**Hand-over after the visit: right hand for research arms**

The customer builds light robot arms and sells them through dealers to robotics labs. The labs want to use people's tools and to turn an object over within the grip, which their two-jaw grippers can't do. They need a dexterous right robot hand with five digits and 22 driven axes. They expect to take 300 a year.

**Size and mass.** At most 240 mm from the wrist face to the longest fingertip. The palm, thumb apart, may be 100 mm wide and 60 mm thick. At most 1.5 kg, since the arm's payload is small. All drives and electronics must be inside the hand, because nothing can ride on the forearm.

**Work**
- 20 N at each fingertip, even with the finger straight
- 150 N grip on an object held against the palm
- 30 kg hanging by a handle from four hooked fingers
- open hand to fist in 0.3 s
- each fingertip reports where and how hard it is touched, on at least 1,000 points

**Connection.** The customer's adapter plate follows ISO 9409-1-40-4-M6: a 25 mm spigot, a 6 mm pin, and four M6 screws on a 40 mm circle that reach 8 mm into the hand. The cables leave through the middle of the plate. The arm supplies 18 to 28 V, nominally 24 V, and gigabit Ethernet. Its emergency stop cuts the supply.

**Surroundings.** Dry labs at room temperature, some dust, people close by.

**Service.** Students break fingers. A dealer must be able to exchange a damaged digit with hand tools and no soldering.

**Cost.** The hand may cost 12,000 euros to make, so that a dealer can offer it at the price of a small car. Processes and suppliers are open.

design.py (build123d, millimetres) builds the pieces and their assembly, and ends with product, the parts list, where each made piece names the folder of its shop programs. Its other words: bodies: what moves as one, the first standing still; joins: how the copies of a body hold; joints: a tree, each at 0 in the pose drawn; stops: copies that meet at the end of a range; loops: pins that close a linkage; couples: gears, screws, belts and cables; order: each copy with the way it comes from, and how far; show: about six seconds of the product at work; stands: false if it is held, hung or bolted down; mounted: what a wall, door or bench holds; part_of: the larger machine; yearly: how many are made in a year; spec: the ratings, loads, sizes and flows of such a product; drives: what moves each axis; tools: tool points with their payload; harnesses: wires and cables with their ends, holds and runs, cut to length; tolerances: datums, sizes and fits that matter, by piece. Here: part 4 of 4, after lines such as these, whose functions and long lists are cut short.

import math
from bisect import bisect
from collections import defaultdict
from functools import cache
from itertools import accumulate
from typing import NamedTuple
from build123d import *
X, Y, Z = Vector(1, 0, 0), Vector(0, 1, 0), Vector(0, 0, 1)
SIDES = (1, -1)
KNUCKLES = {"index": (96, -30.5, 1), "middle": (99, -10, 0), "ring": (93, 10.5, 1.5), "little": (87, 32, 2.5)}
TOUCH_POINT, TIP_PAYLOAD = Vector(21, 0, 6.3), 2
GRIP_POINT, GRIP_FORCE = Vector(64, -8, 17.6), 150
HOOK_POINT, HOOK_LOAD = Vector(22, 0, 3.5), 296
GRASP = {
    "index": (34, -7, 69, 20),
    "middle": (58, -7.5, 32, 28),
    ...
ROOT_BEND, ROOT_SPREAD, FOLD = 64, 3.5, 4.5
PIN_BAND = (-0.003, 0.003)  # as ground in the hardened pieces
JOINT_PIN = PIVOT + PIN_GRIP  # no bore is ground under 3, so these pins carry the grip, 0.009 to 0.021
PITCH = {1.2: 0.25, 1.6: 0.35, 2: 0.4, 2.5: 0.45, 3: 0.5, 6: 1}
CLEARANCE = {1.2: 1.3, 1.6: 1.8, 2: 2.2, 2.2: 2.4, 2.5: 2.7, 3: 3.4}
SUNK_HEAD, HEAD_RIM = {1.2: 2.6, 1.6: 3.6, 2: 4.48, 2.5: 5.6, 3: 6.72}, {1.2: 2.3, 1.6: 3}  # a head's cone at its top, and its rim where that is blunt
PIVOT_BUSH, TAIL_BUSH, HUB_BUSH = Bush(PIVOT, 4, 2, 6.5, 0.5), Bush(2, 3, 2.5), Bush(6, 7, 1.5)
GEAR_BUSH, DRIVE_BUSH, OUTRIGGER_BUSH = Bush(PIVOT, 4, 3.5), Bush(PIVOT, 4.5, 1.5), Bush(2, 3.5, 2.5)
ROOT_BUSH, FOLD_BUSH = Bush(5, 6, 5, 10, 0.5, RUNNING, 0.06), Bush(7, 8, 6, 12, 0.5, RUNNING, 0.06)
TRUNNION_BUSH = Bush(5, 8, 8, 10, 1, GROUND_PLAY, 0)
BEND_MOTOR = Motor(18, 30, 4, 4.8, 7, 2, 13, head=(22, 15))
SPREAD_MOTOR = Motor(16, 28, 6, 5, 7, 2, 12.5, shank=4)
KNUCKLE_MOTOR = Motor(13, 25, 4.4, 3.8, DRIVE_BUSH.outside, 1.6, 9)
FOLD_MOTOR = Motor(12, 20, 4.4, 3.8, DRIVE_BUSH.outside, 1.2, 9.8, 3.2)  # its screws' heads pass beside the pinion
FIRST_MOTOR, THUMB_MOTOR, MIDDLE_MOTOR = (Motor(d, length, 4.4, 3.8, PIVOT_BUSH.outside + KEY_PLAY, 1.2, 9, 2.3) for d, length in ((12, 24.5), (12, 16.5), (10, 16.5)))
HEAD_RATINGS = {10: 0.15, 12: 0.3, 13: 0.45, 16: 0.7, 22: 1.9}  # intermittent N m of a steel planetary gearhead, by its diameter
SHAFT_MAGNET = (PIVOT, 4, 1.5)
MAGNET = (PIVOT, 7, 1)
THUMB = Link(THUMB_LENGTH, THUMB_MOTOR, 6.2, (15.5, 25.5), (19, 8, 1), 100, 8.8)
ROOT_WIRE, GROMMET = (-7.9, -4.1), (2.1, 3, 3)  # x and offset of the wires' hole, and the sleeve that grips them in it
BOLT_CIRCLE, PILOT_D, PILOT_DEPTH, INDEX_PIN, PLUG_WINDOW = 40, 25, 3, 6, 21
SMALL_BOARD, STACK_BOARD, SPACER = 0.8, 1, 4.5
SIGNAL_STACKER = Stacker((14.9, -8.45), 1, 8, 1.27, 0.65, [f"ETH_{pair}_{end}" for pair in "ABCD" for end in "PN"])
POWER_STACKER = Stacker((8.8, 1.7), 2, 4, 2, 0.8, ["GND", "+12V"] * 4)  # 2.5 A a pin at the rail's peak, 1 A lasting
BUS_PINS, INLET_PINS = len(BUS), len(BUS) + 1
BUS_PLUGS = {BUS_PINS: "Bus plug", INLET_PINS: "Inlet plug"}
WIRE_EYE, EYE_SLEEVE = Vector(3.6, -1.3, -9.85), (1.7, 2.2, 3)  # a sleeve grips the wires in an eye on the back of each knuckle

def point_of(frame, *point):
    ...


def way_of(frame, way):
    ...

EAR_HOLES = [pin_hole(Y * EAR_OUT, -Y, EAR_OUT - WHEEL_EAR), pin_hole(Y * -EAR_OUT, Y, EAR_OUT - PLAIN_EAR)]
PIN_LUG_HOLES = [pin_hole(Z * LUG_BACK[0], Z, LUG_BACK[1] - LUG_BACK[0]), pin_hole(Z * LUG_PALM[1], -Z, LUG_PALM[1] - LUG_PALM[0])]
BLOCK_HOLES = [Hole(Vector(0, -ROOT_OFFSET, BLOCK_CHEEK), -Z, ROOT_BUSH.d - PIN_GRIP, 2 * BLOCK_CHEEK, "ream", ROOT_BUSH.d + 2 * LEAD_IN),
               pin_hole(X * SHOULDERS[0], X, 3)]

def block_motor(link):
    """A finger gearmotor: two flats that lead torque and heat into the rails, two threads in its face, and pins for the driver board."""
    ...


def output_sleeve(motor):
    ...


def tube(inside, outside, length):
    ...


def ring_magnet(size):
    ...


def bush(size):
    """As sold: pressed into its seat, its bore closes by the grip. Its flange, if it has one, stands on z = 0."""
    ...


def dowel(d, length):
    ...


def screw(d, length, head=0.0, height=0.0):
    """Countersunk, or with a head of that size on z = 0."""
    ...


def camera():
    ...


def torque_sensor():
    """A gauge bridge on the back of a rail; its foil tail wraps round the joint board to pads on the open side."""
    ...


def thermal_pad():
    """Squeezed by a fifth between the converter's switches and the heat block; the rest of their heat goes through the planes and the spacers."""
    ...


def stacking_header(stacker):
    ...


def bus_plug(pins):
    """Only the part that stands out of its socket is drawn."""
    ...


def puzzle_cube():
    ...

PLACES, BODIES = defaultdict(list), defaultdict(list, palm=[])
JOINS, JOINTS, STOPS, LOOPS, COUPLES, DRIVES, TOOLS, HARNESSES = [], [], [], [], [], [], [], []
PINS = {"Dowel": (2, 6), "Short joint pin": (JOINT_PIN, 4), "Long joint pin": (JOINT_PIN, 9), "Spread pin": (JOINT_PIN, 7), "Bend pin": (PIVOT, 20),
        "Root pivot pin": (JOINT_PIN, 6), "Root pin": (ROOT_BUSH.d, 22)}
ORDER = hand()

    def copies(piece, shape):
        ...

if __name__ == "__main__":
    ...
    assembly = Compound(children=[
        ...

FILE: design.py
        *copies("Finger middle motor shaft", output_sleeve(MIDDLE_MOTOR)),  # Finger middle motor shaft
        *copies("Thumb motor", block_motor(THUMB)),  # Thumb motor
        *copies("Thumb motor shaft", output_sleeve(THUMB_MOTOR)),  # Thumb motor shaft
        *copies("Pivot bush", bush(PIVOT_BUSH)),  # Pivot bush
        *copies("Tail bush", bush(TAIL_BUSH)),  # Tail bush
        *copies("Hub bush", bush(HUB_BUSH)),  # Hub bush
        *copies("Gear bush", bush(GEAR_BUSH)),  # Gear bush
        *copies("Drive bush", bush(DRIVE_BUSH)),  # Drive bush
        *copies("Outrigger bush", bush(OUTRIGGER_BUSH)),  # Outrigger bush
        *copies("Trunnion bush", bush(TRUNNION_BUSH)),  # Trunnion bush
        *copies("Root bush", bush(ROOT_BUSH)),  # Root bush
        *copies("Fold bush", bush(FOLD_BUSH)),  # Fold bush
        *copies("Encoder magnet", ring_magnet(MAGNET)),  # Encoder magnet
        *copies("Shaft magnet", ring_magnet(SHAFT_MAGNET)),  # Shaft magnet
        *copies("Touch camera", camera()),  # Touch camera
        *copies("Torque sensor", torque_sensor()),  # Torque sensor
        *copies("Thermal pad", thermal_pad()),  # Thermal pad
        *copies("Stacking header", stacking_header(SIGNAL_STACKER)),  # Stacking header
        *copies("Power header", stacking_header(POWER_STACKER)),  # Power header
        *copies("Bus plug", bus_plug(BUS_PINS)),  # Bus plug
        *copies("Inlet plug", bus_plug(INLET_PINS)),  # Inlet plug
        *copies("Wire grommet", tube(*GROMMET)),  # Wire grommet
        *copies("Wire sleeve", tube(*EYE_SLEEVE)),  # Wire sleeve
        *copies("Spacer", tube(CLEARANCE[2], 4, SPACER)),  # Spacer
        *copies("Dowel", dowel(*PINS["Dowel"])),  # Dowel
        *copies("Short joint pin", dowel(*PINS["Short joint pin"])),  # Short joint pin
        *copies("Long joint pin", dowel(*PINS["Long joint pin"])),  # Long joint pin
        *copies("Spread pin", dowel(*PINS["Spread pin"])),  # Spread pin
        *copies("Bend pin", dowel(*PINS["Bend pin"])),  # Bend pin
        *copies("Root pivot pin", dowel(*PINS["Root pivot pin"])),  # Root pivot pin
        *copies("Root pin", dowel(*PINS["Root pin"])),  # Root pin
        *copies("Screw M1.2, thread lock", screw(1.2, 3)),  # Screw M1.2, thread lock
        *copies("Fold screw, thread lock", screw(1.2, 5)),  # Fold screw, thread lock
        *copies("Screw M1.6, thread lock", screw(1.6, 5)),  # Screw M1.6, thread lock
        *copies("Tip screw, thread lock", screw(1.6, 4)),  # Tip screw, thread lock
        *copies("Screw M2, thread lock", screw(2, 6)),  # Screw M2, thread lock
        *copies("Screw M2.5, thread lock", screw(2.5, 6)),  # Screw M2.5, thread lock
        *copies("Screw M3, thread lock", screw(3, 12)),  # Screw M3, thread lock
        *copies("Board screw", screw(2, 14, 3.8, 2)),  # Board screw
        *copies("Cover screw", screw(1.6, 6, 3, 1.33)),  # Cover screw
        *copies("Edge screw", screw(1.6, 4.5, 3, 1.33)),  # Edge screw
        *copies("Shell screw", screw(2.2, 9.5, 4.2, 1.83)),  # Shell screw
        *copies("Puzzle cube", puzzle_cube()),  # Puzzle cube
    ])


# ---------------------------------------------------------------- Pieces
def made(material, finish, *pieces):
    return {piece: {"folder": piece.lower().replace(" ", "_"), "material": material, "finish": finish} for piece in pieces}


def thread(male, d, start, end):
    return {"male": male, "d": d, "pitch": PITCH[d], "from": start, "to": end}


def gearmotor(piece, motor, kind, ratio, watts, grams):
    """Built to order by a maker of miniature drives."""
    head = motor.head[0] if motor.head else motor.d
    name = f"brushless {kind} {motor.d} x {motor.length}, 12 V {watts} W, planetary {ratio}:1, {head} mm head for {HEAD_RATINGS[head]} N m peak, with encoder"
    taps = [thread(False, motor.screw, (side * motor.screw_circle / 2, 0, 0), (side * motor.screw_circle / 2, 0, motor.tap)) for side in SIDES]
    return {f"{piece} motor": {"bought": name, "finish": "stainless steel", "grams": grams, "threads": taps},
            f"{piece} motor shaft": {"bought": name, "material": "stainless steel 420", "finish": "steel"}}


def lined_bush(size):
    """Wrapped steel strip with a PTFE lining, drawn as one material."""
    name = f"steel-PTFE plain bearing {size.d} x {size.outside} x {size.length}" + f", flange {size.flange} x {size.thick}" * bool(size.flange)
    return {"bought": name, "material": "stainless steel 304", "finish": "steel"}


def hard_pin(d, length):
    kind = "oversize dowel pin" if d == JOINT_PIN else "dowel pin ISO 8734 C1"
    return {"bought": f"hardened and ground {kind}, {d:g} m6 x {length}", "material": "stainless steel 420", "finish": "stainless steel"}


def small_screw(standard, d, length):
    return {"bought": f"countersunk screw {standard} M{d}x{length}, A4-80", "material": "stainless steel 316", "finish": "stainless steel",
            "threads": [thread(True, d, (0, 0, (d - SUNK_HEAD[d]) / 2), (0, 0, -length))]}


WHITE = "#f0f0f0 paint"
PIECES = {
    **made("aluminium 7075-T6", WHITE, "Palm frame"),
    **made("aluminium 7075-T6", "aluminium", "Thumb bracket", "Fold bracket"),
    **made("aluminium 6063-T6", "aluminium", "Heat block"),
    **made("stainless steel 303", "stainless steel", "Motor plate"),
    **made("case-hardening steel 16MnCr5", "steel", "Root wheel", "Root bend pinion", "Root spread pinion", "Ring gear", "Side gear", "Spread gear",
           "Pinion shaft", "Spur gear", "Joint wheel", "Joint pinion", "Fold sector"),
    **made("stainless steel 420", "stainless steel", "Thumb root block", "Knuckle cross", "Fold shaft", "Drive shaft", "Thumb frame", "Fold frame",
           "Knuckle yoke", "Finger first frame", "Thumb first frame", "Finger middle frame", "Fingertip frame"),
    **made("phosphor bronze", "bronze", "Nose block", "Root nose block"),
    **made("PA12", WHITE, "Palm cover", "Back cover", "Fold shell", "Thumb shell outer", "Thumb shell inner", "Knuckle guard", "Gear hood", "Cross hood", "Fingertip shell",
           *[f"{piece} cover {half}" for piece in ("Finger first", "Finger middle", "Thumb") for half in ("outer", "inner")]),
    **made("TPU", "#f0f0f0 plastic", "Back hood", "Crease hood"),
    **made("PC", "clear", "Fingertip window"),
    **made("silicone", WHITE, "Fingertip pad"),
    **made("FR4", "green plastic", "Power board", "Main board", "Knuckle board", "Angle board", "Joint board", "Fingertip board"),
    **gearmotor("Root bend", BEND_MOTOR, "servo gear motor", 138, 15, 65),
    **gearmotor("Root spread", SPREAD_MOTOR, "servo gear motor", 56, 12, 36),
    **gearmotor("Fold", FOLD_MOTOR, "servo gear motor", 115, 3, 14),
    **gearmotor("Knuckle", KNUCKLE_MOTOR, "gear motor", 83, 6, 20),
    **gearmotor("Finger first", FIRST_MOTOR, "gear motor", 72, 6, 17),
    **gearmotor("Finger middle", MIDDLE_MOTOR, "gear motor", 83, 3, 8.5),
    **gearmotor("Thumb", THUMB_MOTOR, "gear motor", 53, 4, 12),
    "Pivot bush": lined_bush(PIVOT_BUSH),
    "Tail bush": lined_bush(TAIL_BUSH),
    "Hub bush": lined_bush(HUB_BUSH),
    "Gear bush": lined_bush(GEAR_BUSH),
    "Drive bush": lined_bush(DRIVE_BUSH),
    "Outrigger bush": lined_bush(OUTRIGGER_BUSH),
    "Trunnion bush": {"bought": "oiled sintered plain bearing 5 x 8 x 8, flange 10 x 1", "material": "sintered bronze", "finish": "bronze"},
    # These bushes are of a fibre-filled nylon with solid lubricant
    "Root bush": {"bought": "flanged plain bearing iglidur GFM-0506-05", "material": "PA6-GF30", "finish": "dark grey plastic"},
    "Fold bush": {"bought": "flanged plain bearing iglidur GFM-0708-06", "material": "PA6-GF30", "finish": "dark grey plastic"},
    "Encoder magnet": {"bought": "NdFeB ring magnet 7 x 3 x 1, N42SH, diametral", "finish": "nickel", "grams": 0.24},
    "Shaft magnet": {"bought": "NdFeB ring magnet 4 x 3 x 1.5, N42SH, diametral", "finish": "nickel", "grams": 0.06},
    "Touch camera": {"bought": "reflowable wide-angle camera module 3.2 x 3.2, 3.3 V, serial output", "finish": "black plastic", "grams": 0.05},
    "Torque sensor": {"bought": "strain gauge bridge with I2C amplifier on polyimide foil, 3.3 V", "finish": "#c07a20 plastic", "grams": 0.015},
    "Stacking header": {"bought": "board stacker 1 x 8, 1.27 pitch, 1 A a pin", "finish": "black plastic", "grams": 0.25},
    "Power header": {"bought": "board stacker 2 x 4, 2.0 pitch, 3.2 A a pin", "finish": "black plastic", "grams": 0.4},
    **{piece: {"bought": f"crimp plug Hirose DF52-{pins}P-0.8C, for AWG32 to 28", "finish": "black plastic", "grams": 0.03} for pins, piece in BUS_PLUGS.items()},
    "Thermal pad": {"bought": "thermal pad 6 W/mK, 0.5 thick, self-adhesive", "material": "silicone", "finish": "grey rubber"},
    "Wire grommet": {"bought": "silicone sleeve 3 x 2.1 x 3", "material": "silicone", "finish": "grey rubber"},
    "Wire sleeve": {"bought": "silicone sleeve 2.2 x 1.7 x 3", "material": "silicone", "finish": "grey rubber"},
    "Spacer": {"bought": "brass spacer 4 x 2.2 x 4.5", "material": "brass C360", "finish": "brass"},
    **{piece: {"bought": f"ISO2338 {d}x{length}"} if piece in ("Dowel", "Root pin") else hard_pin(d, length) for piece, (d, length) in PINS.items()},
    "Screw M1.2, thread lock": small_screw("DIN 963", 1.2, 3),
    "Fold screw, thread lock": small_screw("DIN 963", 1.2, 5),
    "Screw M1.6, thread lock": small_screw("ISO 7046", 1.6, 5),
    "Tip screw, thread lock": small_screw("ISO 7046", 1.6, 4),
    "Screw M2, thread lock": {"bought": "ISO10642 M2x6", "finish": "stainless steel"},
    "Screw M2.5, thread lock": {"bought": "ISO10642 M2.5x6", "finish": "zinc steel"},  # class 10.9
    "Screw M3, thread lock": {"bought": "ISO10642 M3x12", "finish": "zinc steel"},  # class 10.9
    "Board screw": {"bought": "ISO4762 M2x14"},
    "Cover screw": {"bought": "TAPPING 1.6x6", "finish": "stainless steel"},
    "Edge screw": {"bought": "TAPPING 1.6x4.5", "finish": "stainless steel"},
    "Shell screw": {"bought": "TAPPING 2.2x9.5", "finish": "stainless steel"},
    "Puzzle cube": {"bought": "puzzle cube 50 mm", "finish": "#e0506a plastic", "grams": 60, "prop": True},
}

# ---------------------------------------------------------------- At work
AT_REST = (*GRASP.values(), (ROOT_BEND, ROOT_SPREAD, FOLD))
GAIT = [
    (0.6, 0, (35, -20, 66, 27), (51, -15, 47, 21), (48, -9, 37, 44), (54, 0, 46, 18), (55, -3, 50), (38, 9, 15)),
    (0.6, 22, (30, -8, 66, 29), (52, -8, 41, 30), (48, -9, 46, 42), (56, -3, 43, 38), (47, 3, 53), (44, 5, 7)),
    (0.9, 45, (24, -16, 6, 4), (24, -4, 6, 4), (24, 7, 6, 4), (58, 6, 55, 33), (42, -4, 45), (40, -4, 15)),
    (0.8, 45, (33, -10, 72, 26), (49, -9, 35, 35), (49, -9, 42, 46), (60, -5, 48, 38), (41, 2, 51), (43, -1, 5)),
    (0.9, 45, (34, -12, 73, 25), (49, -11, 36, 33), (51, -10, 40, 39), (26, 18, 6, 4), (-20, -10, 3), (8, -6, 0)),
    (0.8, 45, (35, -14, 74, 23), (50, -14, 34, 36), (56, -10, 29, 42), (56, -5, 45, 42), (59, -1, 29), (33, 9, 9)),
    (0.6, 68, (34, -6, 73, 26), (51, -6, 38, 36), (52, -7, 36, 33), (61, -1, 52, 37), (37, 13, 45), (48, 4, 13)),
    (0.6, 90, (31, 1, 75, 23), (48, 0, 50, 31), (47, -1, 48, 27), (75, -6, 43, 35), (44, 8, 20), (47, -2, 10)),
    (0.6, 90, *AT_REST),
]
GAIT_JOINTS = [*[f"{name} {joint}" for name in KNUCKLES for joint in ("bend", "spread", "middle joint", "end joint")],
               "thumb bend", "thumb spread", "thumb end joint", "thumb root bend", "thumb root spread", "palm fold"]
SHOW = [{"move": {"cube.turn": turn, **{joint: angle - rest for joint, angle, rest in zip(GAIT_JOINTS, sum(angles, ()), sum(AT_REST, ()))}}, "seconds": seconds}
        for seconds, turn, *angles in GAIT]
LOADS = [{"on": f"{piece}-{k}", "newtons": newtons, "way": way_of(frame, -Z), "at": point_of(frame, at)}
         for piece, carrier, newtons, at in (("Fingertip pad", "Fingertip frame", 20, TOUCH_POINT), ("Palm cover", "Palm cover", GRIP_FORCE, GRIP_POINT),
                                             ("Finger first frame", "Finger first frame", HOOK_LOAD / 4, HOOK_POINT))
         for k, frame in enumerate(PLACES[carrier], 1)]

product = {
    "name": "Dexterous robot hand, right, 22 axes",
    "yearly": 300,
    "part_of": "robot arm",
    "stands": False,
    "mounted": ["Palm frame-1"],
    "pieces": PIECES,
    "bodies": BODIES,
    "joins": JOINS,  # gears carry their torque by flats, slots and dogs; retaining compound only keeps them on
    "joints": JOINTS,
    "stops": STOPS,
    "loops": LOOPS,
    "couples": COUPLES,
    "drives": DRIVES,
    "tools": TOOLS,
    # 18 to 28 V, 2 A lasting and 5.5 A peak: from the arm into the power board's XT30, behind a 7 A fuse and a clamp; the arm's stop button cuts it.
    # 12 V, 10 A: from the power board's LM3150 converter, through a 10 A fuse and the power header to the main board's seven sockets, each behind a slow fuse (BRANCHES).
    # A finger draws 0.6 A at its lasting torques, 1 A in the full grip, and 2.5 A for the second or two that it may press 20 N when straight.
    # The controller shares out the 10 A. Wherever the wires get thinner, on knuckle and joint boards, a smaller fuse stands before them.
    # 3.3 V: made from the 12 V on each board that has a controller. Gigabit Ethernet comes in at the JST GH socket beside the supply, through transformers.
    # Each digit has an RS-485 link of its own, 6 Mbit/s. The servos of thumb root and palm fold have drivers and absolute output encoders, and share two of them.
    # Knuckle motors: two DRV8311 on the knuckle board. Finger motors: one on the joint board. Phases and rotor encoders go by the motors' pins.
    # Knuckle angles: two TMAG3001 on the angle board read the magnets on the pinion shafts; no two poses of a knuckle give the same pair of readings.
    # Joint angle (TMAG3001 and ring magnet) and torque sensor: joint board. Touch camera and its lights: fingertip board, which sends 40 x 30 points.
    # No brakes, no fan: skin and flange shed 35 W, and the controller lowers the currents when a board's own sensor passes 70 C.
    "harnesses": HARNESSES,
    "order": ORDER,
    "show": SHOW,
    "tolerances": {
        "together": [["Knuckle yoke", "Motor plate"]],  # their dowel holes are reamed as a pair, while two mandrels hold the pinion shafts' seats in line
        **{piece: {"features": [{"at": hole.at + hole.along * hole.depth / 2, "size": PIN_BAND} for hole in holes]}
           for piece, holes in (("Finger first frame", PIN_LUG_HOLES), ("Thumb first frame", PIN_LUG_HOLES), ("Finger middle frame", EAR_HOLES),
                                ("Thumb root block", BLOCK_HOLES[1:]))},
    },
    # The watts are an estimate, with all drives at their lasting torque
    "spec": {"grams": 1300, "volts": 24, "watts": 48, "mates": [["Palm frame-1", f"PCD {BOLT_CIRCLE}"]], "loads": LOADS},
}
